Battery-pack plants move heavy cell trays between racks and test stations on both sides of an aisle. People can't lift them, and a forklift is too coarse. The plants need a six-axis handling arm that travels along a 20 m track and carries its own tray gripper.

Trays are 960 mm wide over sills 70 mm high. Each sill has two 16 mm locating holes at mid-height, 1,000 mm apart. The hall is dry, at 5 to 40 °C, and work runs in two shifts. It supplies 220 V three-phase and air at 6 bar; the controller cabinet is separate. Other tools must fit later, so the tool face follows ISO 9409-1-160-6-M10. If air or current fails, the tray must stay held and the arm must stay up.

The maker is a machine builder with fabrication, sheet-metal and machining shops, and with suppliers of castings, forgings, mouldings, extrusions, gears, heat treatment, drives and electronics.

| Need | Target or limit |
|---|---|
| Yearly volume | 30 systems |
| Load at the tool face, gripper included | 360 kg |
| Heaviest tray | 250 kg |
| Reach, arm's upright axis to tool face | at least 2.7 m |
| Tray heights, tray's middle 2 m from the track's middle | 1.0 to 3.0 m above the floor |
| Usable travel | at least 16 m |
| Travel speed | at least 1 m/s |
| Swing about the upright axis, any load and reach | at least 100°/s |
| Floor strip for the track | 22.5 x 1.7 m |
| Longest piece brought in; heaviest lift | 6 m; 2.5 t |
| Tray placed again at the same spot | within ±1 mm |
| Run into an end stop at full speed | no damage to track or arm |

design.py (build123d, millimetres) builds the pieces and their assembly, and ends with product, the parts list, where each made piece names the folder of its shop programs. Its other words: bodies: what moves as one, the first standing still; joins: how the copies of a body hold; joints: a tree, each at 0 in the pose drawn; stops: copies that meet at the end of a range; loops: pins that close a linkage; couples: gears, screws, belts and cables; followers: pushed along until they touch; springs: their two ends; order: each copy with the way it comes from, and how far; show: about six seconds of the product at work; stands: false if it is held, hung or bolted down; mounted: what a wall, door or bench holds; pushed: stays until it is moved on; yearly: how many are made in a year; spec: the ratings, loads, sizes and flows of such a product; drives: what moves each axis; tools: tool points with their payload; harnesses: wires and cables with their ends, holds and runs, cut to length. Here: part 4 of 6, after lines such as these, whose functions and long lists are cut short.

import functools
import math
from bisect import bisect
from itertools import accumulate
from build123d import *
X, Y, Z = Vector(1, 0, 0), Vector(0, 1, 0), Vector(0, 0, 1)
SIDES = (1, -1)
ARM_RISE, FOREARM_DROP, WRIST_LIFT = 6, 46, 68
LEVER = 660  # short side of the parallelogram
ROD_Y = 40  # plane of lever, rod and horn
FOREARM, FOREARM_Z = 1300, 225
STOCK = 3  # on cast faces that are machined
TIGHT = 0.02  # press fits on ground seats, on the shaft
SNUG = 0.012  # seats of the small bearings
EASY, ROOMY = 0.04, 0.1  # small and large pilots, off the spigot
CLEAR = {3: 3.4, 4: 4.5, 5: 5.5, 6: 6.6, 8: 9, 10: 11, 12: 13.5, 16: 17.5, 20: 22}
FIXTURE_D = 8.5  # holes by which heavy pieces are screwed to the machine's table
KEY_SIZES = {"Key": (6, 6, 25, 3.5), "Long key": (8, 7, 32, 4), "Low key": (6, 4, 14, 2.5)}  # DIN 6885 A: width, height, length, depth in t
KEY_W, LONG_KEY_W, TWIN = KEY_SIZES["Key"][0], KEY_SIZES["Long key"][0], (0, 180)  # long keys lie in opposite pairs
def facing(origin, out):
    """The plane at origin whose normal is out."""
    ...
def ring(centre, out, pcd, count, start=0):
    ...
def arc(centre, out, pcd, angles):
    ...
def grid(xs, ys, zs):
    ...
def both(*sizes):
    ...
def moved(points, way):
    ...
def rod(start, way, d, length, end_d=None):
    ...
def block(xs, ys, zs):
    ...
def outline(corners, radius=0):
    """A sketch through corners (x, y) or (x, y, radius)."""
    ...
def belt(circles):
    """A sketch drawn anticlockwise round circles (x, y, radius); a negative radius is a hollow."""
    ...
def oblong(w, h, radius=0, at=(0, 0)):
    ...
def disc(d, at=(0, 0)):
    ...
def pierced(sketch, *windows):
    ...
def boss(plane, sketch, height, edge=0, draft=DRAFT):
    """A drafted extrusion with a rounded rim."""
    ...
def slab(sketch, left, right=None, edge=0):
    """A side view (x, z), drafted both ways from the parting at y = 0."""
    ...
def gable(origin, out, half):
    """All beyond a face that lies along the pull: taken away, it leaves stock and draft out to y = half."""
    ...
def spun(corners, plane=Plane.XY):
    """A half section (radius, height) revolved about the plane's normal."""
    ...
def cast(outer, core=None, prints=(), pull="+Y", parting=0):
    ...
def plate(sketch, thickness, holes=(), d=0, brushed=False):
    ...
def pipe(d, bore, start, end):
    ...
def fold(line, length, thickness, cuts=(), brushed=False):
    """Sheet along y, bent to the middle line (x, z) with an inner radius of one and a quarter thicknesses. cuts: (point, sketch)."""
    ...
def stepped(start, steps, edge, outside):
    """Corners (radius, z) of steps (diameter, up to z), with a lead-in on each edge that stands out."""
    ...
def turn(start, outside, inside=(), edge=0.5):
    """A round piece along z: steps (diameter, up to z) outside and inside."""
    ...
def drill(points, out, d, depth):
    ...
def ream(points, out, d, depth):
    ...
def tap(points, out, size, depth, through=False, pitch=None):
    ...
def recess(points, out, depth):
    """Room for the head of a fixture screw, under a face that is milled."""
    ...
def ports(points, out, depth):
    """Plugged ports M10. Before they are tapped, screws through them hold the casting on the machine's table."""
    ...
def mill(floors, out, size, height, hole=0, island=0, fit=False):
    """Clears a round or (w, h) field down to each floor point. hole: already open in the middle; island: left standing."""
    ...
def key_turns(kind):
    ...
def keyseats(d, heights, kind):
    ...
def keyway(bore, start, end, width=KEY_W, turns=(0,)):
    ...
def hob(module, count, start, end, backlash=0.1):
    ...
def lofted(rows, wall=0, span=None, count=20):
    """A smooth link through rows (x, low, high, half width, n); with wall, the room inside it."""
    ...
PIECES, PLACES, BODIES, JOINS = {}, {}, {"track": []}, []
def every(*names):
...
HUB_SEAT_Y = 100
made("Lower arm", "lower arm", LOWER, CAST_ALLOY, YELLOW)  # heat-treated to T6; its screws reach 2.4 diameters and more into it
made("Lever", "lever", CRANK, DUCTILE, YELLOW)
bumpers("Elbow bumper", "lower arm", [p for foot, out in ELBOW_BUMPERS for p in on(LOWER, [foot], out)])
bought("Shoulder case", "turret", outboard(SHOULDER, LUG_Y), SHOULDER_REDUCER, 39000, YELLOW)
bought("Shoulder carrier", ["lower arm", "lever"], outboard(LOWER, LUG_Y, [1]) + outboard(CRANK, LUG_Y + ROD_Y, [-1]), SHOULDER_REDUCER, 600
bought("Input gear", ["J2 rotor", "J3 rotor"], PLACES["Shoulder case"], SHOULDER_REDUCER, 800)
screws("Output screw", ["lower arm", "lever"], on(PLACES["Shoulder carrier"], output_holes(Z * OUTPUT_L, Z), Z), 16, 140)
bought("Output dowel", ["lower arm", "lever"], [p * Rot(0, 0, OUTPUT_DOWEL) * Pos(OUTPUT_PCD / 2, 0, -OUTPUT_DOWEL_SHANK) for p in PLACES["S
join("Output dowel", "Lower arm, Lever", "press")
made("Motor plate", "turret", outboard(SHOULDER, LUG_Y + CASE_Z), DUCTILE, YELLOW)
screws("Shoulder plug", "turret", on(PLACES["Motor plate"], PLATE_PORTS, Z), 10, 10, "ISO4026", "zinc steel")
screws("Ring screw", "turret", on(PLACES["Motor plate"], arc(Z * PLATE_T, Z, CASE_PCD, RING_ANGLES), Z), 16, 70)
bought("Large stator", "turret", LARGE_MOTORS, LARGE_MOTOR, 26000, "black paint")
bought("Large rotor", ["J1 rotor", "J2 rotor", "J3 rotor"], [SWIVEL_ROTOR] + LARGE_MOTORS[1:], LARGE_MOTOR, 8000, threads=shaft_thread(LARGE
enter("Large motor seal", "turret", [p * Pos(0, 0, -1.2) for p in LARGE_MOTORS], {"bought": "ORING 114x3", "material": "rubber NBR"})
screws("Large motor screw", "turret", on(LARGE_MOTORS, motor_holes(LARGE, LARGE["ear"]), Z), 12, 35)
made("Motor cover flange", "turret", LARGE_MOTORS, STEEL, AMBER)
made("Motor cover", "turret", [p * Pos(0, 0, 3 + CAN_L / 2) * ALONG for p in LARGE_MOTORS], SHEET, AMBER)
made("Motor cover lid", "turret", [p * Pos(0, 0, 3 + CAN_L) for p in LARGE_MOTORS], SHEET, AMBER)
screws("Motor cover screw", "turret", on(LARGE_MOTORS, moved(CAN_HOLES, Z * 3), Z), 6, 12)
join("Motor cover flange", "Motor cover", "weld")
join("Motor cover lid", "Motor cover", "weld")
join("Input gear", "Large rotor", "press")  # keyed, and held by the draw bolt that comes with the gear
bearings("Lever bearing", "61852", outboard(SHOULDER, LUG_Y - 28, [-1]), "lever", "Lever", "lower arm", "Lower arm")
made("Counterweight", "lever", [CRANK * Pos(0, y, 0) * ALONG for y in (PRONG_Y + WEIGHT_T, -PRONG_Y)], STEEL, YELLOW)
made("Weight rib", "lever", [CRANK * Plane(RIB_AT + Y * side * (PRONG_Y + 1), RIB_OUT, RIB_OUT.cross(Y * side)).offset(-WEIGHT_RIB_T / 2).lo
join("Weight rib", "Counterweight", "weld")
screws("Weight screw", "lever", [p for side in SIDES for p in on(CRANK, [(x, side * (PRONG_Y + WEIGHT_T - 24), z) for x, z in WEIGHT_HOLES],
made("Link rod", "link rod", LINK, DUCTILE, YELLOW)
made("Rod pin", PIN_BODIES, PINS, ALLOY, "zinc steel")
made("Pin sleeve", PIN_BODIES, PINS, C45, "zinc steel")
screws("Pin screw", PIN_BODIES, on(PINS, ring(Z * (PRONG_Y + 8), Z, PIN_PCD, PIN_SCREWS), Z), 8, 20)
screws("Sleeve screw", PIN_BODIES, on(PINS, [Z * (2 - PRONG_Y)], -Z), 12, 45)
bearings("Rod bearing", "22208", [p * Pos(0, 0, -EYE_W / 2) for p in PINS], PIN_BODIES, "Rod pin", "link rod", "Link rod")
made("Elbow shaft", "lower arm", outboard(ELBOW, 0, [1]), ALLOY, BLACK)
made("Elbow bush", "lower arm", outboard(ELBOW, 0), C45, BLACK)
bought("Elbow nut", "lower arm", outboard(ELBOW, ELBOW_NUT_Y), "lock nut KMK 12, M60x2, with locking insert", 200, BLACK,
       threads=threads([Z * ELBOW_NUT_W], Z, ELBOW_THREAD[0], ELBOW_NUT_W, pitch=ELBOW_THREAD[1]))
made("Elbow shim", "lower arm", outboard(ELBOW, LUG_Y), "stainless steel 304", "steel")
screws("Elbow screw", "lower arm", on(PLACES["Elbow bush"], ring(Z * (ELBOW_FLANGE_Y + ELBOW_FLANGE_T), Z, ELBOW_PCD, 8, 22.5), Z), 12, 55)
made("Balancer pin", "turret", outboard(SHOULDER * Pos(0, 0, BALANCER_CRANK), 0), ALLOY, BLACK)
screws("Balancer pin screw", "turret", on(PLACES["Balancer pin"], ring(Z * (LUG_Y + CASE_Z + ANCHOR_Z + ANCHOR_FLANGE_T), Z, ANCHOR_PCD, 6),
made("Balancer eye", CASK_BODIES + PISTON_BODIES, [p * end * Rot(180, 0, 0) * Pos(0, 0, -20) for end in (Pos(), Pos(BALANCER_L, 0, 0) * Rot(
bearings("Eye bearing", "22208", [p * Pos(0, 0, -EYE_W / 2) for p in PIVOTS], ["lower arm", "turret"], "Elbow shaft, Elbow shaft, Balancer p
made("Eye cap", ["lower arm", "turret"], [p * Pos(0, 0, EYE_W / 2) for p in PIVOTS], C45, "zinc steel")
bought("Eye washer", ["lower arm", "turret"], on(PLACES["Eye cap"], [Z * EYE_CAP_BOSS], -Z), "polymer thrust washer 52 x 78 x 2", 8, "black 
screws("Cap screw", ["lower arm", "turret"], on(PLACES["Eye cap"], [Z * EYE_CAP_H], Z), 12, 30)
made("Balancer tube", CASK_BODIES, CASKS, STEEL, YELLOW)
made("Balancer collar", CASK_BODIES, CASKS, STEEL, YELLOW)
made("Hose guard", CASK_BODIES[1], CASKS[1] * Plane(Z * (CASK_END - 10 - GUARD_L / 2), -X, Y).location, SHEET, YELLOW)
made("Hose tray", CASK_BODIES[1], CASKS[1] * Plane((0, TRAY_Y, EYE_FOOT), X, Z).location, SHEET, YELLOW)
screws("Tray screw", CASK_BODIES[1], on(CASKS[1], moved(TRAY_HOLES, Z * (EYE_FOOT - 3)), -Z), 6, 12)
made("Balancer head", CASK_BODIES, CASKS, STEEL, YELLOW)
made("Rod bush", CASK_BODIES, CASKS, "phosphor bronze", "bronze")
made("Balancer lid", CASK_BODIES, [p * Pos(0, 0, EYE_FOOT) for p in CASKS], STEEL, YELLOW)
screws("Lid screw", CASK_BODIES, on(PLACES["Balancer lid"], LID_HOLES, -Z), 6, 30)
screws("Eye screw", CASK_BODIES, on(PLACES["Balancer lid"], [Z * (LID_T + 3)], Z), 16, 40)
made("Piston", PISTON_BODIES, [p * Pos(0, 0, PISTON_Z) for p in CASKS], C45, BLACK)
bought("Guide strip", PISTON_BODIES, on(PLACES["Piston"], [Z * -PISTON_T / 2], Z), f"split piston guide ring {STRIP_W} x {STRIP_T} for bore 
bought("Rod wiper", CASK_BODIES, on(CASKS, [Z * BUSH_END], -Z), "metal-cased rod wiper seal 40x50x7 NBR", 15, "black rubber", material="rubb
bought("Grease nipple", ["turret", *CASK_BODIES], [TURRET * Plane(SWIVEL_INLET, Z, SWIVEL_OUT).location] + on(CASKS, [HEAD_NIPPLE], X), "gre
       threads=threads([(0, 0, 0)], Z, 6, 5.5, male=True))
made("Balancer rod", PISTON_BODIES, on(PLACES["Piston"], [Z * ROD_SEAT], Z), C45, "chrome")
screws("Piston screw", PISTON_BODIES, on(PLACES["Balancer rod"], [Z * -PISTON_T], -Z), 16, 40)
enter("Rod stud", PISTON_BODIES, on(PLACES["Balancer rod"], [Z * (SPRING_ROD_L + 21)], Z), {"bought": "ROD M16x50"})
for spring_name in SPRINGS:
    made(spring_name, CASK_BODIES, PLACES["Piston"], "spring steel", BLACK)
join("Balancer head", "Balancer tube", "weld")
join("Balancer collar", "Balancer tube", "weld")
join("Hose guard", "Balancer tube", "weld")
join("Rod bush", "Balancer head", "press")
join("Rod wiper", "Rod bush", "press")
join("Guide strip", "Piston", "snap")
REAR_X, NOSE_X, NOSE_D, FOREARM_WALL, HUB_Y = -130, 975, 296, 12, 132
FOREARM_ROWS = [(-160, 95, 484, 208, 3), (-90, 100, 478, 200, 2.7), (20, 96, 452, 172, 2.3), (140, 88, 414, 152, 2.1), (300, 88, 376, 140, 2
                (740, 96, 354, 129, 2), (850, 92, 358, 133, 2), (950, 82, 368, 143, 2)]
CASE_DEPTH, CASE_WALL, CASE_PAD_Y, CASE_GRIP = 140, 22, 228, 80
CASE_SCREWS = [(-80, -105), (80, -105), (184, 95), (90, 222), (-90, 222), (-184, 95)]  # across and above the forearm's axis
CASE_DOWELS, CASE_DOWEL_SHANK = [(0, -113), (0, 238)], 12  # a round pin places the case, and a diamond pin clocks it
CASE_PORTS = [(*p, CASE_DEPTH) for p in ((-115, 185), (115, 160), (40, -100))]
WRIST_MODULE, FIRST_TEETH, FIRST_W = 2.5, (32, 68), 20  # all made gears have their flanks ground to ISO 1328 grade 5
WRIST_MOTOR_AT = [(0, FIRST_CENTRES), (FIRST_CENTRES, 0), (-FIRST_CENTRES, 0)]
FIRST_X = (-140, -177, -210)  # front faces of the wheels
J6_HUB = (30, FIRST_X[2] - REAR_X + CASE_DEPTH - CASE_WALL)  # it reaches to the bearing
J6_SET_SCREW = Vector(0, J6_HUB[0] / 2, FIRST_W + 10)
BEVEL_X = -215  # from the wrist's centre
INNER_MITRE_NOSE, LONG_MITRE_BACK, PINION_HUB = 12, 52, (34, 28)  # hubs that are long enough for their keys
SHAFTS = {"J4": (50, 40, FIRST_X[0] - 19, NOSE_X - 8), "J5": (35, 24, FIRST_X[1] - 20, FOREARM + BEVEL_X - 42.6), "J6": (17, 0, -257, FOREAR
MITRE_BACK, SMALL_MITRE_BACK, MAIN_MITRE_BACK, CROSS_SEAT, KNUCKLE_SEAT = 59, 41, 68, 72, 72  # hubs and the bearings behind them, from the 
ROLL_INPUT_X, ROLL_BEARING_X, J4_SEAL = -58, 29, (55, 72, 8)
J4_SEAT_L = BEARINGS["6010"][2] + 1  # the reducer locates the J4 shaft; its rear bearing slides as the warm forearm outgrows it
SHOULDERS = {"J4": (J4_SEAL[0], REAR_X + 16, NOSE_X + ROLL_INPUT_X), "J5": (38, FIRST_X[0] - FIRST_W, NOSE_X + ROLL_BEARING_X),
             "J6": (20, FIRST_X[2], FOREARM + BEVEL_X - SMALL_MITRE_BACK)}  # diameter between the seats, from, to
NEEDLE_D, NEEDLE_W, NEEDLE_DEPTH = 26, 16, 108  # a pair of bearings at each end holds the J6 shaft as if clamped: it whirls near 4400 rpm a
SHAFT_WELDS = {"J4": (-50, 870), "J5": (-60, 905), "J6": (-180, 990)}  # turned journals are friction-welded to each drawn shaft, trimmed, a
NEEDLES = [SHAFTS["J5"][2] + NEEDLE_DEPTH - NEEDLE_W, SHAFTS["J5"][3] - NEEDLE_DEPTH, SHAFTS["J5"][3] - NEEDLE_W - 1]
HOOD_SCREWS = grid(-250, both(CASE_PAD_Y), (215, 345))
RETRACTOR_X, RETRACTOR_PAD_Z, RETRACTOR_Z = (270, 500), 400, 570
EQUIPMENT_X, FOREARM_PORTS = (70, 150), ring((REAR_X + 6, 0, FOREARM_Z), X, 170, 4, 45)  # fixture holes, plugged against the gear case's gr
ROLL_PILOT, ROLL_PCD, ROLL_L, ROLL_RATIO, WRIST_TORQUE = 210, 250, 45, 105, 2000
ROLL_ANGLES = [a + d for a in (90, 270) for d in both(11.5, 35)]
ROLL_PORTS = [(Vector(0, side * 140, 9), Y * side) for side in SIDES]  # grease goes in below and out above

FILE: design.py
def make_forearm():
    rear, nose, pin = Vector(REAR_X, 0, FOREARM_Z), Vector(NOSE_X, 0, FOREARM_Z), (-LEVER, 0)
    keel = belt([(0, 0, 112), (300, -92, -180), (420, 190, 70), (-60, 170, 50), (-80, -20, 62)])
    horn = slab(belt([(*pin, 62), (-110, -12, 80)]), ROD_Y + PRONG_Y, PRONG_Y - ROD_Y, 10)
    haunch = boss(Plane.XZ, outline([(-410, 52), (-410, -63), (-60, -80), (-60, 55)], 20), 75, 12)
    pads = [slab(oblong(70, 110, 12, (x, RETRACTOR_PAD_Z - 51)), 62, edge=6) for x in RETRACTOR_X]
    pads += [slab(oblong(60, 44, 12, (x, 300)), 172, edge=5) for x in EQUIPMENT_X] + [boss(Plane.XZ, disc(44, (x, z)), -y, 3) for x, y, z in studs("Forearm")]
    trunk = lofted(FOREARM_ROWS).fuse(spun([(0, -75), (120, -75), (NOSE_D / 2, -45, 8), (NOSE_D / 2, 20), (0, 20)], facing(nose, X))).cut(gable(rear, -X, 205), gable(nose, X, NOSE_D / 2))
    outer = trunk.fuse(slab(keel, 120, edge=35), slab(disc(170), HUB_Y, edge=6), horn, haunch, *pads)
    room = lofted(FOREARM_ROWS, FOREARM_WALL, (REAR_X + 30, NOSE_X - 42), 18).fuse(
        slab(belt([(0, 0, 94), (180, 170, 50), (-45, 170, 40)]), 102, edge=22), slab(belt([(-490, 10, 40), (-440, -18, 36), (-40, -12, 62)]), ROD_Y + 49, 49 - ROD_Y, 6),
        boss(Plane.XZ, outline([(-398, 40), (-398, -51), (-50, -68), (-50, 43)], 12), 63, 6))
    ends = [rod(rear - X * 50, X, 64, 100), rod(nose - X * 60, X, ROLL_PILOT - 10, 120), rod(Y * -170, Y, 98, 340)]
    slot_print = boss(Plane.XZ, outline([(-790, -130), (-440, -130), (-590, 20), (-610, 130), (-790, 130)], 20), ROD_Y + PRONG_IN).mirror(Plane.XZ)
    slot = slot_print.cut(horn & block((-800, 0), (-50, ROD_Y - PRONG_IN), both(150)))
    with BuildPart() as forearm:
        cast(outer, Compound([room.cut(rod(Y * -170, Y, 136, 340)).fuse(*ends[:2]), ends[2], slot]), [*ends, slot_print])
        recess(moved(FOREARM_PORTS, X * -15), -X, 15)
        ports(FOREARM_PORTS, -X, 24)
        for side in SIDES:
            drill(grid(EQUIPMENT_X, 172 * side, 300), Y * side, FIXTURE_D, 60)
        drill(grid(385, both(30), 375), Z, FIXTURE_D, 35)
        drill(grid(385, both(30), 85), -Z, FIXTURE_D, 35)
        mill([rear + Z * 65], -X, (430, 404), 8)
        mill([rear + X * J4_SEAT_L], -X, 80, J4_SEAT_L, hole=60, fit=True)
        mill([rear + X * 27], -X, J4_SEAL[1], 27 - J4_SEAT_L, hole=60, fit=True)
        mill([nose], X, NOSE_D + 6, 7, hole=ROLL_PILOT - 20)
        mill([nose - X * 16], X, ROLL_PILOT, 16, hole=ROLL_PILOT - 14, fit=True)
        for side in SIDES:
            mill([Y * HUB_SEAT_Y * side], Y * side, 110, HUB_Y - HUB_SEAT_Y, hole=94, fit=True)
            mill([(-LEVER - 76, ROD_Y + (PRONG_IN - 1) * side, 0)], Y * side, (40, 80), PRONG_Y - PRONG_IN + 1)
        mill(grid(RETRACTOR_X, 0, RETRACTOR_PAD_Z), Z, (84, 140), 5)
        tap([rear + Vector(0, *p) for p in CASE_SCREWS], -X, 10, 23)
        ream([rear + Vector(0, *p) for p in CASE_DOWELS], -X, 8, 13)
        tap(ring(nose, X, ROLL_PCD, 12, 15), X, 10, 24)
        tap(grid(RETRACTOR_X, both(35), RETRACTOR_PAD_Z), Z, 8, 15)
        tap(studs("Forearm"), -Y, 8, 10)
        pin_seats(ROD_Y)
        tap(ring((-LEVER, ROD_Y - PRONG_Y, 0), -Y, PIN_PCD, PIN_SCREWS), -Y, 8, 16)
    return forearm.part


def make_elbow_seal():
    return lip_seal(*HUB_SEAL)


def case_outline(wall):
    return oblong(412 - 2 * wall, 386 - 2 * wall, 160 - wall, (0, 64))


def make_gear_case():
    floor, inside, top = Plane.XY.offset(-STOCK), CASE_DEPTH - CASE_WALL, Z * CASE_DEPTH
    pads = [Vector(p.Y, p.Z - FOREARM_Z, REAR_X - p.X) for p in HOOD_SCREWS]
    posts = [rod((*p, -20), Z, 36, inside + 30, 44) for p in CASE_SCREWS + CASE_DOWELS]
    webs = [rod(Vector(p) + Vector(p).normalized() * 14 - Z * 20, Z, 40, inside + 30, 48) for p in CASE_SCREWS[3:5]]
    room = boss(floor, case_outline(11), inside + STOCK, 6).cut(*posts).cut(*webs)
    ribs = [boss(floor, oblong(90, 36, 8, (math.copysign(CASE_PAD_Y - 40, p.X), p.Y)), CASE_DEPTH, 4) for p in pads]
    ribs += [boss(floor, disc(64, (x, -40)), CASE_DEPTH + 2 * STOCK - 1, 2) for x in both(158)]  # round the outermost motor screws
    mouths = [rod((*p, inside - 5), Z, 100, 55, 97) for p in WRIST_MOTOR_AT]
    core_print = boss(Plane.XY.offset(-30), oblong(500, 430, at=(0, 63)), 30 - STOCK)
    with BuildPart() as case:
        cast(boss(floor, case_outline(0), CASE_DEPTH + 2 * STOCK, 6).fuse(*ribs), room.fuse(core_print, *mouths), [core_print, *mouths], "+Z", -30)
        mill([(0, 63, 0)], -Z, (480, 404), STOCK)
        mill([Z * (inside + BEARINGS["6003"][2])], -Z, *BEARINGS["6003"][1:3], fit=True)
        mill([top + Y * 63], Z, (480, 404), 2 * STOCK)
        for p in WRIST_MOTOR_AT:
            mill([Vector(*p, inside - 1)], Z, 107, CASE_WALL + 1, hole=94)
            motor_seat(Vector(*p) + top, Z, SMALL, 105)
        for p in pads:
            mill([(p.X + math.copysign(20, p.X), p.Y, 100)], Z, (40, 70), CASE_DEPTH + STOCK - 100)
            tap([p], X * math.copysign(1, p.X), 6, 14)
        mill([(*p, CASE_GRIP) for p in CASE_SCREWS], Z, 18, CASE_DEPTH - CASE_GRIP)
        drill([(*p, CASE_GRIP) for p in CASE_SCREWS], Z, CLEAR[10], CASE_GRIP)
        ream(CASE_DOWELS, -Z, 8, 13)
        tap(CASE_PORTS, Z, 10, CASE_WALL, through=True)
    return case.part


def make_case_dowel():
    return dowel(8, 2 * CASE_DOWEL_SHANK)


def make_case_diamond_pin():
    return diamond_pin(8, CASE_DOWEL_SHANK, CASE_DOWEL_SHANK, 1.2)


def first_pinion(k):
    front = FIRST_X[k] - REAR_X + CASE_DEPTH
    return motor_pinion(SMALL, WRIST_MODULE, FIRST_TEETH[0], front - FIRST_W - 1, front + 1)


def make_j4_pinion():
    return first_pinion(0)


def make_j5_pinion():
    return first_pinion(1)


def make_j6_pinion():
    return first_pinion(2)


def spur(count, width, bores, hub=(), keyed=(KEY_W,), set_screw=None):
    with BuildPart() as gear:
        turn(0, [(WRIST_MODULE * (count + 2), width), *hub], bores)
        if keyed:
            keyway(bores[0][0], 0, bores[0][1], *keyed)
        if set_screw:
            tap([set_screw], Y, 6, set_screw.Y - bores[0][0] / 2 + 1, through=True)
        hob(WRIST_MODULE, count, 0, width)
    return gear.part


def make_j4_wheel():
    return spur(FIRST_TEETH[1], FIRST_W, [(SHAFTS["J4"][0], FIRST_W), (62, FIRST_W + 14)], [(78, FIRST_W + 14)])


def make_j5_wheel():
    return spur(FIRST_TEETH[1], FIRST_W, [(SHAFTS["J5"][0], FIRST_W)])


def make_j6_wheel():
    return spur(FIRST_TEETH[1], FIRST_W, [(SHAFTS["J6"][0], J6_HUB[1])], [(J6_HUB[0], J6_HUB[1] - 2), (26, J6_HUB[1])], set_screw=J6_SET_SCREW)


def shaft_keys(name):
    kind = "Low key" if SHAFTS[name][1] else "Key"
    half = KEY_SIZES[kind][2] / 2
    return (dict(zip(SHAFTS, FIRST_X))[name] - half - 3, SHAFTS[name][3] - half - 2), kind


def shaft_seat(name):
    return SHAFTS[name][0] + (TIGHT if SHAFTS[name][1] else SNUG)


def drive_shaft(name):
    with BuildPart() as shaft:
        pipe(SHOULDERS[name][0], SHAFTS[name][1], *SHAFT_WELDS[name])
    return shaft.part


def rear_journal(name, socket=None):
    (seat, bore, start, _), (d, shoulder, _), weld = SHAFTS[name], SHOULDERS[name], SHAFT_WELDS[name][0]
    heights, kind = shaft_keys(name)
    hollow = [(socket, start + NEEDLE_DEPTH), (bore, weld)] if socket else [(bore, weld)]
    with BuildPart() as journal:  # only the short seat is a press fit, up to its shoulder
        turn(start, [(shaft_seat(name), shoulder), (d, weld)], hollow if bore else (), 0.4)
        keyseats(seat, heights[0], kind)
    return journal.part


def front_journal(name, socket=None):
    (seat, bore, _, end), (d, _, shoulder), weld = SHAFTS[name], SHOULDERS[name], SHAFT_WELDS[name][1]
    heights, kind = shaft_keys(name)
    hollow = [(bore, end - NEEDLE_DEPTH), (socket, end)] if socket else [(bore, end)]
    with BuildPart() as journal:
        turn(weld, [(d, shoulder), (shaft_seat(name), end)], hollow if bore else (), 0.4)
        keyseats(seat, heights[1], kind)
    return journal.part


def make_j4_shaft():
    return drive_shaft("J4")


def make_j4_rear_journal():
    return rear_journal("J4")


def make_j4_front_journal():
    return front_journal("J4")


def make_j5_shaft():
    return drive_shaft("J5")


def make_j5_rear_journal():
    return rear_journal("J5", NEEDLE_D)


def make_j5_front_journal():
    return front_journal("J5", NEEDLE_D)


def make_j6_shaft():
    return drive_shaft("J6")


def make_j6_rear_journal():
    return rear_journal("J6")


def make_j6_front_journal():
    return front_journal("J6")


def make_needle_bearing():
    with BuildPart() as cup:  # with its needles as a band
        turn(0, [(NEEDLE_D, NEEDLE_W)], [(SHOULDERS["J6"][0] + EASY, NEEDLE_W)], 0.3)
    return cup.part


def make_j4_spacer():
    return spacer(FIRST_X[0], REAR_X, 57, 51)


def make_j5_spacer():
    return spacer(FIRST_X[1], SHOULDERS["J5"][1] - BEARINGS["6007"][2], 42, 36)


def make_key(name):
    width, height, length, _ = KEY_SIZES[name]
    with BuildPart() as key:
        extrude(Plane.YZ * oblong(width, length, width / 2), height, dir=X)
    return key.part


WRIST_COVER, WRIST_COVER_X = [(CASE_PAD_Y + 1, 110), (CASE_PAD_Y + 1, 400), (105, 530)], (-610, -236)


def make_wrist_motor_cover():
    middle = sum(WRIST_COVER_X) / 2
    with BuildPart() as cover:
        fold([(-y, z) for y, z in WRIST_COVER] + WRIST_COVER[::-1], WRIST_COVER_X[1] - WRIST_COVER_X[0], 2, [((p.Y, p.X - middle, p.Z), disc(CLEAR[6])) for p in HOOD_SCREWS], brushed=True)
    return cover.part


def make_wrist_motor_lid():
    with BuildPart() as lid:
        plate(outline([(side * (y + 1), z + (z > 200)) for side in SIDES for y, z in WRIST_COVER[::side]], 4), 2, brushed=True)
    return lid.part


def make_retractor_leg():
    top = RETRACTOR_Z - RETRACTOR_PAD_Z
    with BuildPart() as leg:
        fold([(-28, 4), (30, 4), (30, top - 4), (100, top - 4)], 110, 8)
        drill(grid(0, both(35), 0), -Z, CLEAR[8], 8)
        tap(grid(72, both(35), top), Z, 8, 8, through=True)
    return leg.part


RETRACTOR_IN, RETRACTOR_ANCHOR, RETRACTOR_OUT = Vector(60, -250, 56), Vector(570, -145, 56), Vector(780, 85, 56)
RETRACTOR_HOLES = grid([x + 72 for x in RETRACTOR_X], both(35), 10)


def make_retractor():
    plan = belt([(20, -40, 190), (600, -150, 40), (700, 95, 45)])
    with BuildPart() as box:
        add([boss(Plane.XY.offset(58), plan, 56, 22, 3), boss(Plane.XY, plan, 58, 14, 3).mirror(Plane.XY.offset(29))])
        extrude(Plane.XY.offset(54) * belt([(20, -40, 196), (600, -150, 46), (700, 95, 51)]), 8, dir=Z)
        add([rod(RETRACTOR_OUT, -X, 92, 110), rod(RETRACTOR_IN, Y, 76, 50)])
        room = Solid.extrude(Plane.XY.offset(22) * belt([(20, -40, 174), (600, -150, 28), (700, 95, 33)]), Z * 68)  # for the loop that it pays out
        add(room.fillet(25, room.edges().filter_by(Plane.XY)), mode=Mode.SUBTRACT)
        add(rod(RETRACTOR_ANCHOR, X, 50, 64))
        add(spun([(0, -110), (26, -110), (26, -22, 50), (43, 0), (0, 0)], facing(RETRACTOR_OUT, X)), mode=Mode.SUBTRACT)
        drill(RETRACTOR_HOLES, Z, CLEAR[8], 10)
        drill(RETRACTOR_HOLES, -Z, 18, 110)
    return box.part


WRIST_MOTOR = "AC servo motor 220 V 2.5 kW, 12 Nm at 15 A, 4500 rpm at most, with 24 V brake and absolute encoder"
SPINE = UPPER * Pos(0, 0, FOREARM_Z)
GEAR_CASE = SPINE * Plane(X * REAR_X, -Y, -X).location
WRIST_MOTORS = [GEAR_CASE * Pos(*p, CASE_DEPTH) * Rot(0, 0, 180) for p in WRIST_MOTOR_AT]
made("Forearm", "forearm", UPPER, CAST_ALLOY, YELLOW)
bearings("Elbow bearing", "32014", outboard(ELBOW, HUB_SEAT_Y), "lower arm", None, "forearm", "Forearm")
bought("Elbow seal", "forearm", outboard(ELBOW, HUB_SEAT_Y + 25), "shaft seal 80x110x7 NBR", 50, "black rubber", material="rubber NBR")
screws("Forearm plug", "forearm", on(UPPER, moved(FOREARM_PORTS, X * 4), -X), 10, 10, "ISO4026", "zinc steel")
made("Gear case", "forearm", GEAR_CASE, CAST_ALLOY, YELLOW)
enter("Case dowel", "forearm", GEAR_CASE * Pos(*CASE_DOWELS[0], -CASE_DOWEL_SHANK), {"bought": "ISO2338 8x24"})
bought("Case diamond pin", "forearm", GEAR_CASE * Pos(*CASE_DOWELS[1], -CASE_DOWEL_SHANK) * Rot(0, 0, 90), "hardened diamond locating pin 8 x 24", 7)
screws("Case plug", "forearm", on(GEAR_CASE, CASE_PORTS, Z), 10, 10, "ISO4026", "zinc steel")
screws("Case screw", "forearm", on(GEAR_CASE, [(*p, CASE_GRIP) for p in CASE_SCREWS], Z), 10, 100)
bought("Wrist stator", "forearm", WRIST_MOTORS, WRIST_MOTOR, 11500, "black paint")
bought("Wrist rotor", [f"{j} rotor" for j in SHAFTS], [p * half_tooth(FIRST_TEETH[0]) for p in WRIST_MOTORS], WRIST_MOTOR, 3500, threads=shaft_thread(SMALL))
enter("Wrist motor seal", "forearm", [p * Pos(0, 0, -1.2) for p in WRIST_MOTORS], {"bought": "ORING 110x3", "material": "rubber NBR"})
screws("Wrist motor screw", "forearm", on(WRIST_MOTORS, motor_holes(SMALL, SMALL["ear"]), Z), 8, 25)
KEYS = {name: [] for name in KEY_SIZES}  # body, shaft, place


def keys(body, shaft, d, heights, kind):
    KEYS[kind] += [(body, f"{shaft}-1", Rot(0, 0, a) * Pos(d / 2 - KEY_SIZES[kind][3], 0, z)) for z in heights for a in key_turns(kind)]

for axis_name, wheel_x, rotor_place in zip(SHAFTS, FIRST_X, PLACES["Wrist rotor"]):
    made(f"{axis_name} pinion", f"{axis_name} rotor", rotor_place * Rot(180, 0, 0), GEAR_STEEL, "steel")
    made(f"{axis_name} wheel", f"{axis_name} shaft", axial(SPINE, wheel_x, -1), GEAR_STEEL, "steel")
    made(f"{axis_name} shaft", f"{axis_name} shaft", axial(SPINE, 0), ALLOY, "steel")
    key_heights, key_kind = shaft_keys(axis_name)
    for journal_name, key_height in zip((f"{axis_name} rear journal", f"{axis_name} front journal"), key_heights):
        made(journal_name, f"{axis_name} shaft", axial(SPINE, 0), ALLOY, "steel")
        join(journal_name, f"{axis_name} shaft", "weld")
        keys(f"{axis_name} shaft", journal_name, SHAFTS[axis_name][0], [key_height], key_kind)
    join(f"{axis_name} wheel", f"{axis_name} rear journal", "press")
bought("Pinion washer", [f"{j} rotor" for j in SHAFTS], on(WRIST_MOTORS, [Z * -(SMALL["reach"] + 1)], -Z), "washer ISO 7094, 8", 13)
screws("Pinion screw", [f"{j} rotor" for j in SHAFTS], on(PLACES["Pinion washer"], [Z * 3], Z), 8, 16)
screws("Set screw", "J6 shaft", on(PLACES["J6 wheel"], [J6_SET_SCREW - Y * 0.5], Y), 6, 6, "ISO4026")
bearings("J4 shaft bearing", "6010", axial(SPINE, REAR_X), "J4 shaft", "J4 rear journal", "forearm", None)
bearings("J5 rear bearing", "6007", axial(SPINE, FIRST_X[0] - FIRST_W, -1), "J5 shaft", "J5 rear journal", "J4 shaft", "J4 wheel")
bearings("J6 rear bearing", "6003", GEAR_CASE * Pos(0, 0, CASE_DEPTH - CASE_WALL), "J6 shaft", "J6 rear journal", "forearm", "Gear case")
bought("Needle bearing", "J5 shaft", [axial(SPINE, x) for x in NEEDLES], "drawn-cup needle bearing HK 2016-2RS", 16)
bought("J4 seal", "forearm", axial(SPINE, REAR_X + 27 - J4_SEAL[2]), "shaft seal 55x72x8 FKM", 25, "black rubber", material="rubber FKM")
made("J4 spacer", "J4 shaft", axial(SPINE, 0), STEEL, "steel")
made("J5 spacer", "J5 shaft", axial(SPINE, 0), STEEL, "steel")
made("Wrist motor cover", "forearm", UPPER * Pos(sum(WRIST_COVER_X) / 2, 0, 0) * Rot(0, 0, -90), SHEET, AMBER)
made("Wrist motor lid", "forearm", UPPER * Pos(WRIST_COVER_X[0] - 2, 0, 0) * ACROSS, SHEET, AMBER)
screws("Wrist cover screw", "forearm", [q for p in HOOD_SCREWS for q in on(UPPER, [p + Y * math.copysign(2, p.Y)], Y * math.copysign(1, p.Y))], 6, 12, "ISO7380")
made("Retractor leg", "forearm", on(UPPER, grid(RETRACTOR_X, 0, RETRACTOR_PAD_Z), Z), STEEL, "black paint")
bought("Retractor", "forearm", UPPER * Pos(0, 0, RETRACTOR_Z), "spring retractor for a hose pack", 9000, "#38383a plastic", material="PA6-GF30")
screws("Leg screw", "forearm", on(UPPER, grid(RETRACTOR_X, both(35), RETRACTOR_PAD_Z + 8), Z), 8, 20)
screws("Retractor screw", "forearm", on(PLACES["Retractor"], RETRACTOR_HOLES, Z), 8, 20)
join("Elbow seal", "Forearm", "press")
join("Case dowel", "Forearm", "press")
join("Case diamond pin", "Forearm", "press")
JOINS.extend([needles, f"J5 {which} journal-1", "press"] for needles, which in zip(every("Needle bearing"), ("rear", "front", "front")))
join("J4 seal", "Forearm", "press")
join("Wrist motor lid", "Wrist motor cover", "weld")

# ======== Wrist: mitre gears and a spur train in each prong lead to the J5 and J6 reducers
FORK_X, FORK_Y, FORK_GAP, KNUCKLE_Y, KNUCKLE_X = NOSE_X + ROLL_L - FOREARM, 145, 113, 82, 196
KNUCKLE_SEAL_Y = KNUCKLE_Y - HUB_SEAL[2]
KNUCKLE_BEARING_Y = KNUCKLE_SEAL_Y - BEARINGS["6014"][2]
DISC_D, DISC_PILOT, DISC_PCD, DISC_T, DISC_OUTPUT_PCD = 230, 190, 210, 14, 126  # J5 and J6 reducers
DISC_SCREWS, DISC_END, TWIST_FLANGE = (16, 11.25), FORK_Y + DISC_T, 120  # the J6 reducer has its flange halfway and its tail in the knuckle
TWIST_X = KNUCKLE_X + TWIST_FLANGE + DISC_T
TAIL_X, TAIL_D, TAIL_RIM = TWIST_X - DISC_END, 176, 3
CUP_X, CUP_D, CUP_T, CUP_PCD = 150, 164, 10, 146  # the cup has a pilot and screws of its own, and stands clear of the reducer
BEND_RATIO, TWIST_RATIO = 35, 22
TRAIN, TRAIN_Y, TRAIN_W = (24, 36, 76), FORK_Y + 25, 18
IDLER_X, IDLER_ROOT_D = -WRIST_MODULE * (TRAIN[1] + TRAIN[2]) / 2, 24
MITRE, SMALL_MITRE = (3, 28), (2.5, 22)
CAP_HOLES = grid(-150, both(83), 0) + grid(-245, both(42), 0) + arc((0, 0, 0), Z, 266, both(0, 55, 110))
CAP_FLANGE, CAP_SPOT, CAP_H = 8, 1.5, 57  # the flange under the screws, and the depth of their spot faces
CAP_PORTS, MITRE_PORTS = [Vector(-172, 34, CAP_H), Vector(88, -40, CAP_H)], grid(BEVEL_X + 14, 0, both(70))  # semi-fluid grease goes in at one and out at the other
KNUCKLE_PORTS = [(grid(-92, both(30), 0), -X), *((grid(96, 77 * side, both(18)), Y * side) for side in SIDES)]
TOOL_PCD, TOOL_T, TOOL_PILOT, TOOL_RECESS = 160, 22, 100, 8  # ISO 9409-1-160-6-M10
STUB_D, STUB_END, STUB_BEARING_W = 20, TRAIN_Y + TRAIN_W, BEARINGS["6004"][2]
KEEPER_T, KEEPER_HOLES = 3, ring((0, 0, 0), Z, 58, 3)
# The last shafts carry 81 N m, 202 at peak: 50 and 125 MPa on each hub's two keys, and at most 9 kN on bearings that bear 20 and 44
MAIN_D, MAIN_SEAT, MAIN_BEARING_W = BEARINGS["32006"][:3]
CUP_SEAT, CUP_BEARING_W = BEARINGS["3206"][1:3]
MAIN_START, HUB_D, HUB_L, SLEEVE_D = 32, 46, 36, 48
ANVIL_WAY = SLEEVE_D + 0.1  # through knuckle and J5 reducer: an anvil backs the input sleeve while its shaft is pressed in
HUB_START = STUB_END - HUB_L  # where each train wheel meets its bearing or its reducer's input sleeve
RETAINER_D, RETAINER_T, RETAINER_SHIM_T, RETAINER_HOLES = 88, 5, 1, ring((0, 0, 0), Z, 72, 6)
MITRE_KEY, WHEEL_KEY, SLEEVE_KEY = MAIN_MITRE_BACK - 17, HUB_START + 17, HUB_START - 17
KEY_INSET = KEY_SIZES["Key"][2] / 2 + 2  # from a hub's end to the middle of its key
STUB_KEYS = {"Cross shaft": (STUB_D, (MITRE_BACK - KEY_INSET, STUB_END - KEY_INSET), "Key"), "Long cross shaft": (STUB_D, (LONG_MITRE_BACK - KEY_INSET, STUB_END - KEY_INSET), "Key"),
             "Bend shaft": (MAIN_D, (SLEEVE_KEY, WHEEL_KEY), "Long key"),
             "Knuckle shaft": (MAIN_D, (MITRE_KEY, WHEEL_KEY), "Long key"), "Twist shaft": (MAIN_D, (MITRE_KEY, TWIST_X - SLEEVE_KEY), "Long key")}


def make_roll_case():
    with BuildPart() as case:
        turn(-60, [(190, -15), (ROLL_PILOT - ROOMY, 0), (280, 38)], [(150.1, -40.05), (170.1, 0.05), (150.1, 19), (214.2, 38)])
        drill(ring(Z * 38, Z, ROLL_PCD, 12, 15), Z, CLEAR[10], 38)
        drill(ring(Z * 38, Z, ROLL_PCD, 12, 15), Z, 17, 11)
        for port, out in ROLL_PORTS:
            drill([port], out, 6, 67)
            drill([port], out, 10, 12)
    return case.part


def make_roll_carrier():
    with BuildPart() as carrier:
        turn(-58, [(150, -40), (170, 0), (150, 20), (214, ROLL_L), (110 - EASY, ROLL_L + 5)], [(70.1, -45.05), (84.1, -19.95), (70.1, -6), (54, ROLL_BEARING_X), (62, ROLL_L + 5)], 0)
        drill(arc(Z * ROLL_L, Z, 190, ROLL_ANGLES), Z, 12, 22)
    return carrier.part


def make_roll_input():
    with BuildPart() as sleeve:
        turn(ROLL_INPUT_X, [(70, -45), (84, -20), (70, -8)], [(SHAFTS["J4"][0], -8)], 0)
        keyway(SHAFTS["J4"][0], ROLL_INPUT_X, -8)
    return sleeve.part


def prong(grow=0):
    return belt([(0, 0, 142 + grow), (BEVEL_X, 0, 61 + grow)])


def fork_ports(side, proud):
    return grid(-125, side * (FORK_Y + proud), both(55))


def make_wrist_fork():
    rear, cross = X * FORK_X, X * BEVEL_X
    neck = spun([(0, -20), (137, -20), (137, 20, 6), (84, 62), (0, 62)], facing(rear, X)).cut(gable(rear, -X, 137))
    nose = slab(belt([(BEVEL_X, 0, 60), (FORK_X + 30, 30, 20), (FORK_X + 30, -30, 20)]), FORK_GAP + 10) + rod(MITRE_PORTS[0], Z, 30, 2 * MITRE_PORTS[1].Z)
    gap = slab(outline([(FORK_X + 15, -190), (190, -190), (190, 190), (FORK_X + 15, 190)], 12), FORK_GAP)
    outer = slab(belt([(0, 0, 147), (BEVEL_X - 30, 36, 20), (BEVEL_X - 30, -36, 20)]), FORK_Y + STOCK, edge=2).fuse(neck, slab(disc(128, (BEVEL_X, 0)), FORK_Y + STOCK - 1))
    bores = [rod(Y * -160, Y, DISC_PILOT - 10, 320), rod(cross - Y * 160, Y, 32, 320), rod(cross, -X, 100, 120)]
    core = gap.cut(neck, nose).fuse(*bores, rod(cross - Y * 66, Y, 97, 132))
    with BuildPart() as fork:
        cast(outer, core, [gap, *bores])
        for side in SIDES:
            recess(fork_ports(side, STOCK), Y * side, 9)
            ports(fork_ports(side, -6), Y * side, FORK_Y - 6 - FORK_GAP)
        recess(grid(FORK_X - 7, both(72), both(98)), -X, 13)
        drill(grid(FORK_X - 7, both(72), both(98)), -X, FIXTURE_D, 45)
        mill([rear], -X, 280, 6, hole=90)
        mill([rear + X * 6], -X, 110, 6, hole=96, fit=True)
        for side in SIDES:
            mill([(-66, FORK_Y * side, 0)], Y * side, (436, 300), STOCK)
            mill([Y * (FORK_GAP - 1) * side], Y * side, DISC_PILOT, FORK_Y - FORK_GAP + 1, hole=DISC_PILOT - 14, fit=True)
            mill([cross + Y * CROSS_SEAT * side], Y * side, 42, FORK_Y - CROSS_SEAT, hole=30, fit=True)
            tap([cross + Vector(p.X, FORK_Y * side, p.Y) for p in KEEPER_HOLES], Y * side, 6, 12)
            mill([(IDLER_X, (FORK_Y - 22) * side, 0)], Y * side, IDLER_ROOT_D, 22, fit=True)
            tap(ring(Y * FORK_Y * side, Y * side, DISC_PCD, *DISC_SCREWS), Y * side, 8, 18)
            tap([(p.X, FORK_Y * side, p.Y) for p in CAP_HOLES], Y * side, 6, 14)
        for p in MITRE_PORTS:
            tap([p], Z * math.copysign(1, p.Z), 10, 26, through=True)
        mill(arc(rear + X * 25, X, 190, ROLL_ANGLES), X, 20, 38)
        drill(arc(rear, X, 190, ROLL_ANGLES), -X, CLEAR[12], 25)
    return fork.part


def make_prong_cover():
    room = boss(Plane.XY.offset(-2), prong(-22), CAP_H - 5, 6).cut(*(rod(p, -Z, 26, 12, 22) for p in CAP_PORTS))
    core_print = boss(Plane.XY, prong(-22), 25).mirror(Plane.XY.offset(-1))
    with BuildPart() as cover:
        cast(boss(Plane.XY.offset(-2), prong(), CAP_FLANGE + CAP_SPOT + 2, 2) + boss(Plane.XY, prong(-15), CAP_H, 12), room + core_print, [core_print], "-Z", -2)
        mill([(-67, 0, 0)], -Z, (430, 296), 2)
        drill(CAP_HOLES, -Z, CLEAR[6], CAP_FLANGE + CAP_SPOT)
        mill(moved(CAP_HOLES, Z * CAP_FLANGE), Z, 11, CAP_SPOT)
        tap(CAP_PORTS, Z, 10, 12, through=True)
    return cover.part


def make_wrist_case(flange):
    """z runs from the output toward the input, from the wrist's middle as the J5 reducer sits."""
    end = DISC_END + TAIL_RIM
    with BuildPart() as case:
        turn(KNUCKLE_Y + 8, [(DISC_PILOT - ROOMY, flange), (DISC_D, flange + DISC_T), (TAIL_D - ROOMY, end)], [(150.1, 99.95), (166.1, DISC_END - 9.95), (150.1, end)])
        drill(ring(Z * flange, Z, DISC_PCD, *DISC_SCREWS), -Z, CLEAR[8], DISC_T)
    return case.part


def wrist_carrier(tapped):
    spots = ring(Z * KNUCKLE_Y, Z, DISC_OUTPUT_PCD, *DISC_SCREWS)
    with BuildPart() as carrier:
        turn(KNUCKLE_Y - 4, [(60 - EASY, KNUCKLE_Y), (150, 100), (166, DISC_END - 10), (150, DISC_END)], edge=0)
        pocket = [(SLEEVE_D + 0.1, HUB_START - 26.05), (SLEEVE_D + 10.1, HUB_START - 9.95), (SLEEVE_D + 0.1, DISC_END)]
        add(spun([(0, HUB_START - HUB_L - 2), *stepped(HUB_START - HUB_L - 2, pocket, 0, True), (0, DISC_END)]), mode=Mode.SUBTRACT)
        drill(spots, -Z, 10 if tapped else CLEAR[10], 20 if tapped else 60)
        if not tapped:
            drill(moved(spots, Z * 38), -Z, 17, 45)
            drill([Z * HUB_START], Z, ANVIL_WAY, HUB_START)
    return carrier.part


def make_bend_carrier():
    return wrist_carrier(False)


def make_twist_carrier():
    return wrist_carrier(True)


def make_wrist_input():
    with BuildPart() as sleeve:
        turn(HUB_START - HUB_L, [(SLEEVE_D, HUB_START - 26), (SLEEVE_D + 10, HUB_START - 10), (SLEEVE_D, HUB_START)], [(MAIN_D, HUB_START)], 0)
        keyway(MAIN_D, HUB_START - HUB_L, HUB_START, LONG_KEY_W, TWIN)
    return sleeve.part


def make_trunnion():
    floor = HUB_START - RETAINER_SHIM_T
    with BuildPart() as trunnion:
        turn(KNUCKLE_BEARING_Y, [(70 + TIGHT, KNUCKLE_SEAL_Y), (HUB_SEAL[0], FORK_Y - 10), (DISC_PILOT - ROOMY, FORK_Y), (DISC_D, DISC_END)], [(HUB_D + 3, KNUCKLE_SEAT), (MAIN_SEAT, floor), (RETAINER_D + 2, DISC_END)])
        tap(moved(RETAINER_HOLES, Z * floor), Z, 6, 11)
        drill(ring(Z * FORK_Y, Z, DISC_PCD, *DISC_SCREWS), -Z, CLEAR[8], DISC_T)
    return trunnion.part


def make_retainer():
    with BuildPart() as retainer:  # closes the trunnion's pair of taper roller bearings
        plate(pierced(disc(RETAINER_D), disc(HUB_D + 3)), RETAINER_T, RETAINER_HOLES, CLEAR[6])
    return retainer.part


def make_retainer_shim():
    with BuildPart() as shim:  # its thickness is chosen to take the play out of the bearings
        plate(pierced(disc(RETAINER_D), disc(MAIN_SEAT + 1)), RETAINER_SHIM_T, RETAINER_HOLES, CLEAR[6])
    return shim.part


def make_keeper():
    with BuildPart() as keeper:  # holds a shaft's outer bearing against the thrust of its mitre gear
        plate(pierced(disc(72), disc(37)), KEEPER_T, KEEPER_HOLES, CLEAR[6])
    return keeper.part


def make_bearing_cup():
    end = CUP_X + CUP_T
    with BuildPart() as cup:  # carries the twist shaft close to its mitre gear
        turn(KNUCKLE_SEAT, [(CUP_SEAT + 22, CUP_X), (CUP_D - EASY, end)], [(CUP_SEAT, KNUCKLE_SEAT + CUP_BEARING_W), (CUP_SEAT - 10, end)])
        drill(ring(Z * end, Z, CUP_PCD, 8), Z, CLEAR[6], CUP_T)
        drill(ring(Z * end, Z, 104, 4), Z, 12, CUP_T)  # the knuckle's grease passes to the reducer
    return cup.part


def make_knuckle():
    front, step = X * KNUCKLE_X, CUP_X + CUP_T + 3
    neck = spun([(0, 20), (76, 20), (79, 130, 12), (DISC_D / 2, 172, 4), (DISC_D / 2, 220), (0, 220)], Plane.YZ).cut(gable(front, X, DISC_D / 2))
    outer = slab(outline([(-92, -92, 55), (60, -92, 70), (130, 0, 50), (60, 92, 70), (-92, 92, 55)]), KNUCKLE_Y + STOCK, edge=8).fuse(neck)
    throat = spun([(0, 10), (55, 10), (58, 76), (67, 90), (68, 118), (62, 130), (62, CUP_X + STOCK), (78, CUP_X + STOCK), (79, 167), (84, 168), (84, 250), (0, 250)], Plane.YZ)
    eye, seat = rod((0, 0, 0), -Y, 100, 130), rod(Y * (4 - KNUCKLE_BEARING_Y), -Y, 122, 10, 128)
    with BuildPart() as knuckle:
        cast(outer, slab(disc(164), 58, edge=15).fuse(throat).cut(seat).fuse(eye), [throat, eye])
        for spots, out in KNUCKLE_PORTS[1:]:
            recess(moved(spots, out * 8), out, 8)
        for spots, out in KNUCKLE_PORTS:
            ports(spots, out, 20)
        mill([front], X, DISC_D + 6, 6, hole=160)
        mill([X * step], X, TAIL_D, KNUCKLE_X - step, hole=152, fit=True)
        mill([X * CUP_X], X, CUP_D, step - CUP_X, hole=118, fit=True)
        tap(ring(X * CUP_X, X, CUP_PCD, 8), X, 6, 12)
        for side in SIDES:
            mill([(16, KNUCKLE_Y * side, 0)], Y * side, (230, 196), STOCK)
        mill([Y * (KNUCKLE_Y - 5)], Y, 60, 5, fit=True)
        mill([Y * (KNUCKLE_Y - 25)], Y, math.ceil(ANVIL_WAY + 1), 20)
        mill([Y * -KNUCKLE_BEARING_Y], -Y, HUB_SEAL[1], KNUCKLE_Y - KNUCKLE_BEARING_Y, hole=96, fit=True)
        tap(ring(Y * KNUCKLE_Y, Y, DISC_OUTPUT_PCD, *DISC_SCREWS), Y, 10, 20)
        tap(ring(front, X, DISC_PCD, *DISC_SCREWS), X, 8, 19)
    return knuckle.part


def make_knuckle_seal():
    return lip_seal(*HUB_SEAL)


def mitre(size, bore, driven, end, recess=0, nose=0):
    """A straight mitre gear with its apex at the origin and its hub toward +z; a driver has a gap on +x, a driven one a tooth."""
    module, count = size
    r, lean, toe = module * count / 2, math.sqrt(0.5), 0.76
    flank = [(-1.6, 0.9), (-0.6, 0.86), (0, 0.72), (0.5, 0.53), (1, 0.28)]  # height and half thickness, in modules
    heel = [Vector(r + h * module * lean, side * w * module, r - h * module * lean) for side in SIDES for h, w in flank[::side]]
    tooth = Solid.make_loft([Wire.make_polygon([p * f for p in heel]) for f in (1, toe)], ruled=True)
    root, back = r - 1.25 * module * lean, r + 1.25 * module * lean
    hub, ways = (HUB_D / 2, (LONG_KEY_W, TWIN)) if bore == MAIN_D else (bore / 2 + 9, ())
    front = [(bore / 2, nose), (hub - 2.5, nose), (hub - 2.5, toe * back)] if nose else [(bore / 2, toe * back)]
    with BuildPart() as gear:
        add(spun([*front, (toe * root, toe * back), (root + 0.3, back + 0.3), (hub, back + 2), (hub, end), (bore / 2, end)]))
        add([tooth.rotate(Axis.Z, (k + (0 if driven else 0.5)) * 360 / count) for k in range(count)], clean=False)
        keyway(bore, 0, end, *ways)
        if recess:
            drill([(0, 0, 0)], -Z, recess, r)
    return gear.part


def make_outer_mitre():
    return mitre(MITRE, SHAFTS["J5"][0], False, MITRE_BACK, recess=48)


def make_inner_mitre():
    return mitre(SMALL_MITRE, SHAFTS["J6"][0], False, SMALL_MITRE_BACK, nose=INNER_MITRE_NOSE)


def make_small_mitre():
    return mitre(SMALL_MITRE, 20, True, LONG_MITRE_BACK)


def make_knuckle_mitre():
    return mitre(MITRE, MAIN_D, False, MAIN_MITRE_BACK)


def make_twist_mitre():
    return mitre(MITRE, MAIN_D, True, MAIN_MITRE_BACK)


def make_driven_mitre():
    return mitre(MITRE, 20, True, MITRE_BACK)


def stub_shaft(name, start, end, collar=()):
    d = STUB_KEYS[name][0]
    with BuildPart() as shaft:
        turn(start, [*zip((d + SNUG, d + 5), collar), (d + SNUG, end)])
        keyseats(*STUB_KEYS[name])
        if end == STUB_END:
            tap([Z * end], Z, 6, 12)
    return shaft.part


def make_cross_shaft():
    return stub_shaft("Cross shaft", 30, STUB_END, (CROSS_SEAT + STUB_BEARING_W, FORK_Y - STUB_BEARING_W))


def make_long_cross_shaft():
    return stub_shaft("Long cross shaft", 23, STUB_END, (CROSS_SEAT + STUB_BEARING_W, FORK_Y - STUB_BEARING_W))


def make_bend_shaft():
    return stub_shaft("Bend shaft", HUB_START - HUB_L, STUB_END)


def make_knuckle_shaft():
    return stub_shaft("Knuckle shaft", MAIN_START, STUB_END, (KNUCKLE_SEAT + MAIN_BEARING_W, HUB_START - MAIN_BEARING_W))


def make_twist_shaft():
    return stub_shaft("Twist shaft", MAIN_START, TWIST_X - HUB_START + HUB_L, (KNUCKLE_SEAT + CUP_BEARING_W, TAIL_X))


def spacer(start, end, d=26, bore=21):
    with BuildPart() as sleeve:  # between a gear and its bearing, ground to the length that sets the mesh
        pipe(d, bore, start, end)
    return sleeve.part


def make_mitre_spacer():
    return spacer(MAIN_MITRE_BACK, KNUCKLE_SEAT, MAIN_D + 8, MAIN_D + 1)


def make_cross_spacer():
    return spacer(MITRE_BACK, CROSS_SEAT)


def make_long_spacer():
    return spacer(LONG_MITRE_BACK, CROSS_SEAT)


def make_pinion_spacer():
    return spacer(FORK_Y, STUB_END - PINION_HUB[1])


def make_wide_spacer():
    return spacer(MITRE_BACK, BEVEL_X - FORK_X + 2, 42, 36)


def make_gear_washer():
    return make_washer(CLEAR[6], 30, 2)


def make_idler_stud():
    with BuildPart() as stud:
        turn(FORK_Y - 20, [(IDLER_ROOT_D + 2 * TIGHT, FORK_Y), (IDLER_ROOT_D + 4, TRAIN_Y), (26, TRAIN_Y + 3), (STUB_D + SNUG, STUB_END - 3)])
        tap([Z * (STUB_END - 3)], Z, 6, 12)
    return stud.part


def make_train_pinion():
    return spur(TRAIN[0], TRAIN_W, [(STUB_D, PINION_HUB[1])], [PINION_HUB])


def make_idler():
    return spur(TRAIN[1], TRAIN_W, [(42, TRAIN_W - 3), (36, TRAIN_W)], keyed=())


def make_train_wheel():
    return spur(TRAIN[2], TRAIN_W, [(MAIN_D, HUB_L)], [(HUB_D, HUB_L - 2), (MAIN_D + 10, HUB_L)], (LONG_KEY_W, TWIN))


def make_wheel_washer():
    return make_washer(CLEAR[6], MAIN_D + 12, 2)


def make_tool_flange():
    with BuildPart() as flange:
        turn(-TOOL_T, [(186, -16), (200, 0)], [(60, -TOOL_RECESS), (TOOL_PILOT, 0)])
        drill(ring((0, 0, 0), Z, DISC_OUTPUT_PCD, *DISC_SCREWS), Z, CLEAR[10], TOOL_T)
        drill(ring((0, 0, 0), Z, TOOL_PCD, 2, 30), Z, FIXTURE_D, TOOL_T)
        mill(ring(Z * -11, Z, DISC_OUTPUT_PCD, *DISC_SCREWS), Z, 18, 11)
        tap(ring((0, 0, 0), Z, TOOL_PCD, 6), Z, 10, TOOL_T, through=True)
        ream([Y * (TOOL_PCD / 2)], Z, 10, 12)
    return flange.part


def make_tool_dowel():
    return dowel(10, 24)


ROLL_REDUCER = f"hollow cycloidal reducer {ROLL_RATIO}:1, {WRIST_TORQUE} Nm, with main bearings, sealed at both ends, with grease inlet and outlet"
BEND_REDUCER = f"hollow cycloidal reducer {BEND_RATIO}:1, {WRIST_TORQUE} Nm at 7 rpm, with main bearings and seal"
TWIST_REDUCER = f"cycloidal reducer {TWIST_RATIO}:1, 1400 Nm, with main bearings and seal"
ROLL = SPINE * Pos(NOSE_X, 0, 0) * ACROSS
PRONGS, CROSSES, IDLERS = ([p * Rot(0, 0, 90) for p in outboard(WRIST * Pos(x, 0, 0), 0)] for x in (0, BEVEL_X, IDLER_X))
TWIST = axial(KNUCKLE, TWIST_X, -1)
FLANGE = TOOL * ACROSS
QUILL = KNUCKLE * Rot(WRIST_LIFT, 0, 0)  # lifting the knuckle rolls its mitre gear on the one in the prong
bought("Roll case", "forearm", ROLL, ROLL_REDUCER, 12500, "black paint", threads=[t for port, out in ROLL_PORTS for t in threads([port], out, 10, 12)])
screws("Roll plug", "forearm", [p for port, out in ROLL_PORTS for p in on(ROLL, [port], out)], 10, 10, "ISO4026", "zinc steel")
bought("Roll carrier", "fork", ROLL, ROLL_REDUCER, 15000, threads=threads(arc(Z * ROLL_L, Z, 190, ROLL_ANGLES), Z, 12, 22))
bought("Roll input", "J4 shaft", axial(SPINE, NOSE_X), ROLL_REDUCER, 1000)
screws("Roll screw", "forearm", on(ROLL, ring(Z * 27, Z, ROLL_PCD, 12, 15), Z), 10, 45)
made("Wrist fork", "fork", WRIST, DUCTILE, YELLOW)
screws("Fork plug", "fork", [p for side, port in zip(SIDES, MITRE_PORTS[::-1]) for p in on(WRIST, fork_ports(side, -10), Y * side) + on(WRIST, [port], Z * side)], 10, 10, "ISO4026", "zinc steel")
screws("Fork screw", "fork", on(WRIST, arc(X * (FORK_X + 25), X, 190, ROLL_ANGLES), X), 12, 45)
made("Knuckle", "knuckle", KNUCKLE, DUCTILE, YELLOW)
screws("Knuckle plug", "knuckle", [p for spots, out in KNUCKLE_PORTS for p in on(KNUCKLE, moved(spots, out * -1), out)], 10, 10, "ISO4026", "zinc steel")
made("Prong cover", "fork", [p for side in SIDES for p in on(WRIST, [Y * FORK_Y * side], Y * side)], CAST_ALLOY, YELLOW)
screws("Prong screw", "fork", on(PLACES["Prong cover"], moved(CAP_HOLES, Z * CAP_FLANGE), Z), 6, 20)
screws("Prong plug", "fork", on(PLACES["Prong cover"], CAP_PORTS, Z), 10, 10, "ISO4026", "zinc steel")
bought("Bend case", "fork", PRONGS[0], BEND_REDUCER, 6500)
bought("Bend carrier", "knuckle", outboard(KNUCKLE, 0, [1]), BEND_REDUCER, 10500)
bought("Bend input", "J5 wheel", PRONGS[0], BEND_REDUCER, 250)
made("Trunnion", "fork", PRONGS[1], C45, BLACK)
screws("Disc screw", "fork", on(PRONGS, ring(Z * DISC_END, Z, DISC_PCD, *DISC_SCREWS), Z), 8, 30)
screws("Bend screw", "knuckle", on(PLACES["Bend carrier"], ring(Z * (KNUCKLE_Y + 38), Z, DISC_OUTPUT_PCD, *DISC_SCREWS), Z), 10, 55)
bought("Twist case", "knuckle", TWIST, TWIST_REDUCER, 5500, "black paint")
bought("Twist carrier", "hand", TWIST, TWIST_REDUCER, 11000, threads=threads(ring(Z * KNUCKLE_Y, Z, DISC_OUTPUT_PCD, *DISC_SCREWS), -Z, 10, 20))
bought("Twist input", "J6 input", axial(QUILL, TWIST_X, -1), TWIST_REDUCER, 250)
screws("Twist screw", "knuckle", on(TWIST, ring(Z * TWIST_FLANGE, Z, DISC_PCD, *DISC_SCREWS), -Z), 8, 30)
made("Tool flange", "hand", FLANGE, C45, BLACK)
screws("Flange screw", "hand", on(FLANGE, ring(Z * -11, Z, DISC_OUTPUT_PCD, *DISC_SCREWS), Z), 10, 25)
enter("Tool dowel", "hand", FLANGE * Pos(0, TOOL_PCD / 2, -11), {"bought": "ISO2338 10x24"})
for stub_name, stub_body, stub_place in (("Cross shaft", "J5 cross", CROSSES[0]), ("Long cross shaft", "J6 cross", CROSSES[1]), ("Bend shaft", "J5 wheel", PRONGS[0]),
                                         ("Knuckle shaft", "J6 wheel", PRONGS[1]), ("Twist shaft", "J6 input", axial(QUILL, 0))):
    made(stub_name, stub_body, stub_place, ALLOY, "steel")
    keys(stub_body, stub_name, *STUB_KEYS[stub_name])
for key_name, key_rows in KEYS.items():
    key_width, key_height, key_length, _ = KEY_SIZES[key_name]
    bought(key_name, [row[0] for row in key_rows], [place_of(shaft) * spot for _, shaft, spot in key_rows], f"parallel key DIN 6885 A {key_width}x{key_height}x{key_length}",
           round(key_width * key_height * key_length / 140))
    JOINS.extend([key, shaft, "press"] for key, (_, shaft, _) in zip(every(key_name), key_rows))
bought("Outer mitre", "J5 shaft", axial(WRIST, BEVEL_X, -1), "hardened and ground mitre gear module 3, 28 teeth, bore 35", 450)
bought("Inner mitre", "J6 shaft", axial(WRIST, BEVEL_X, -1), "hardened and ground mitre gear module 2.5, 22 teeth, bore 17, keyed on a gap", 195)
bought("Small mitre", "J6 cross", CROSSES[1], "hardened and ground mitre gear module 2.5, 22 teeth, bore 20, keyed on a tooth", 225)
bought("Knuckle mitre", "J6 wheel", PRONGS[1], "hardened and ground mitre gear module 3, 28 teeth, bore 30, two keyways on gaps", 560)
bought("Twist mitre", "J6 input", axial(QUILL, 0), "hardened and ground mitre gear module 3, 28 teeth, bore 30, two keyways on teeth", 560)
bought("Driven mitre", "J5 cross", CROSSES[0], "hardened and ground mitre gear module 3, 28 teeth, bore 20, keyed on a tooth", 520)
made("Train pinion", ["J5 cross", "J6 cross"], [p * Pos(0, 0, STUB_END) * Rot(180, 0, 0) for p in CROSSES], GEAR_STEEL, "steel")
made("Idler", ["J5 idler", "J6 idler"], [p * Pos(0, 0, TRAIN_Y) * half_tooth(TRAIN[1]) for p in IDLERS], GEAR_STEEL, "steel")
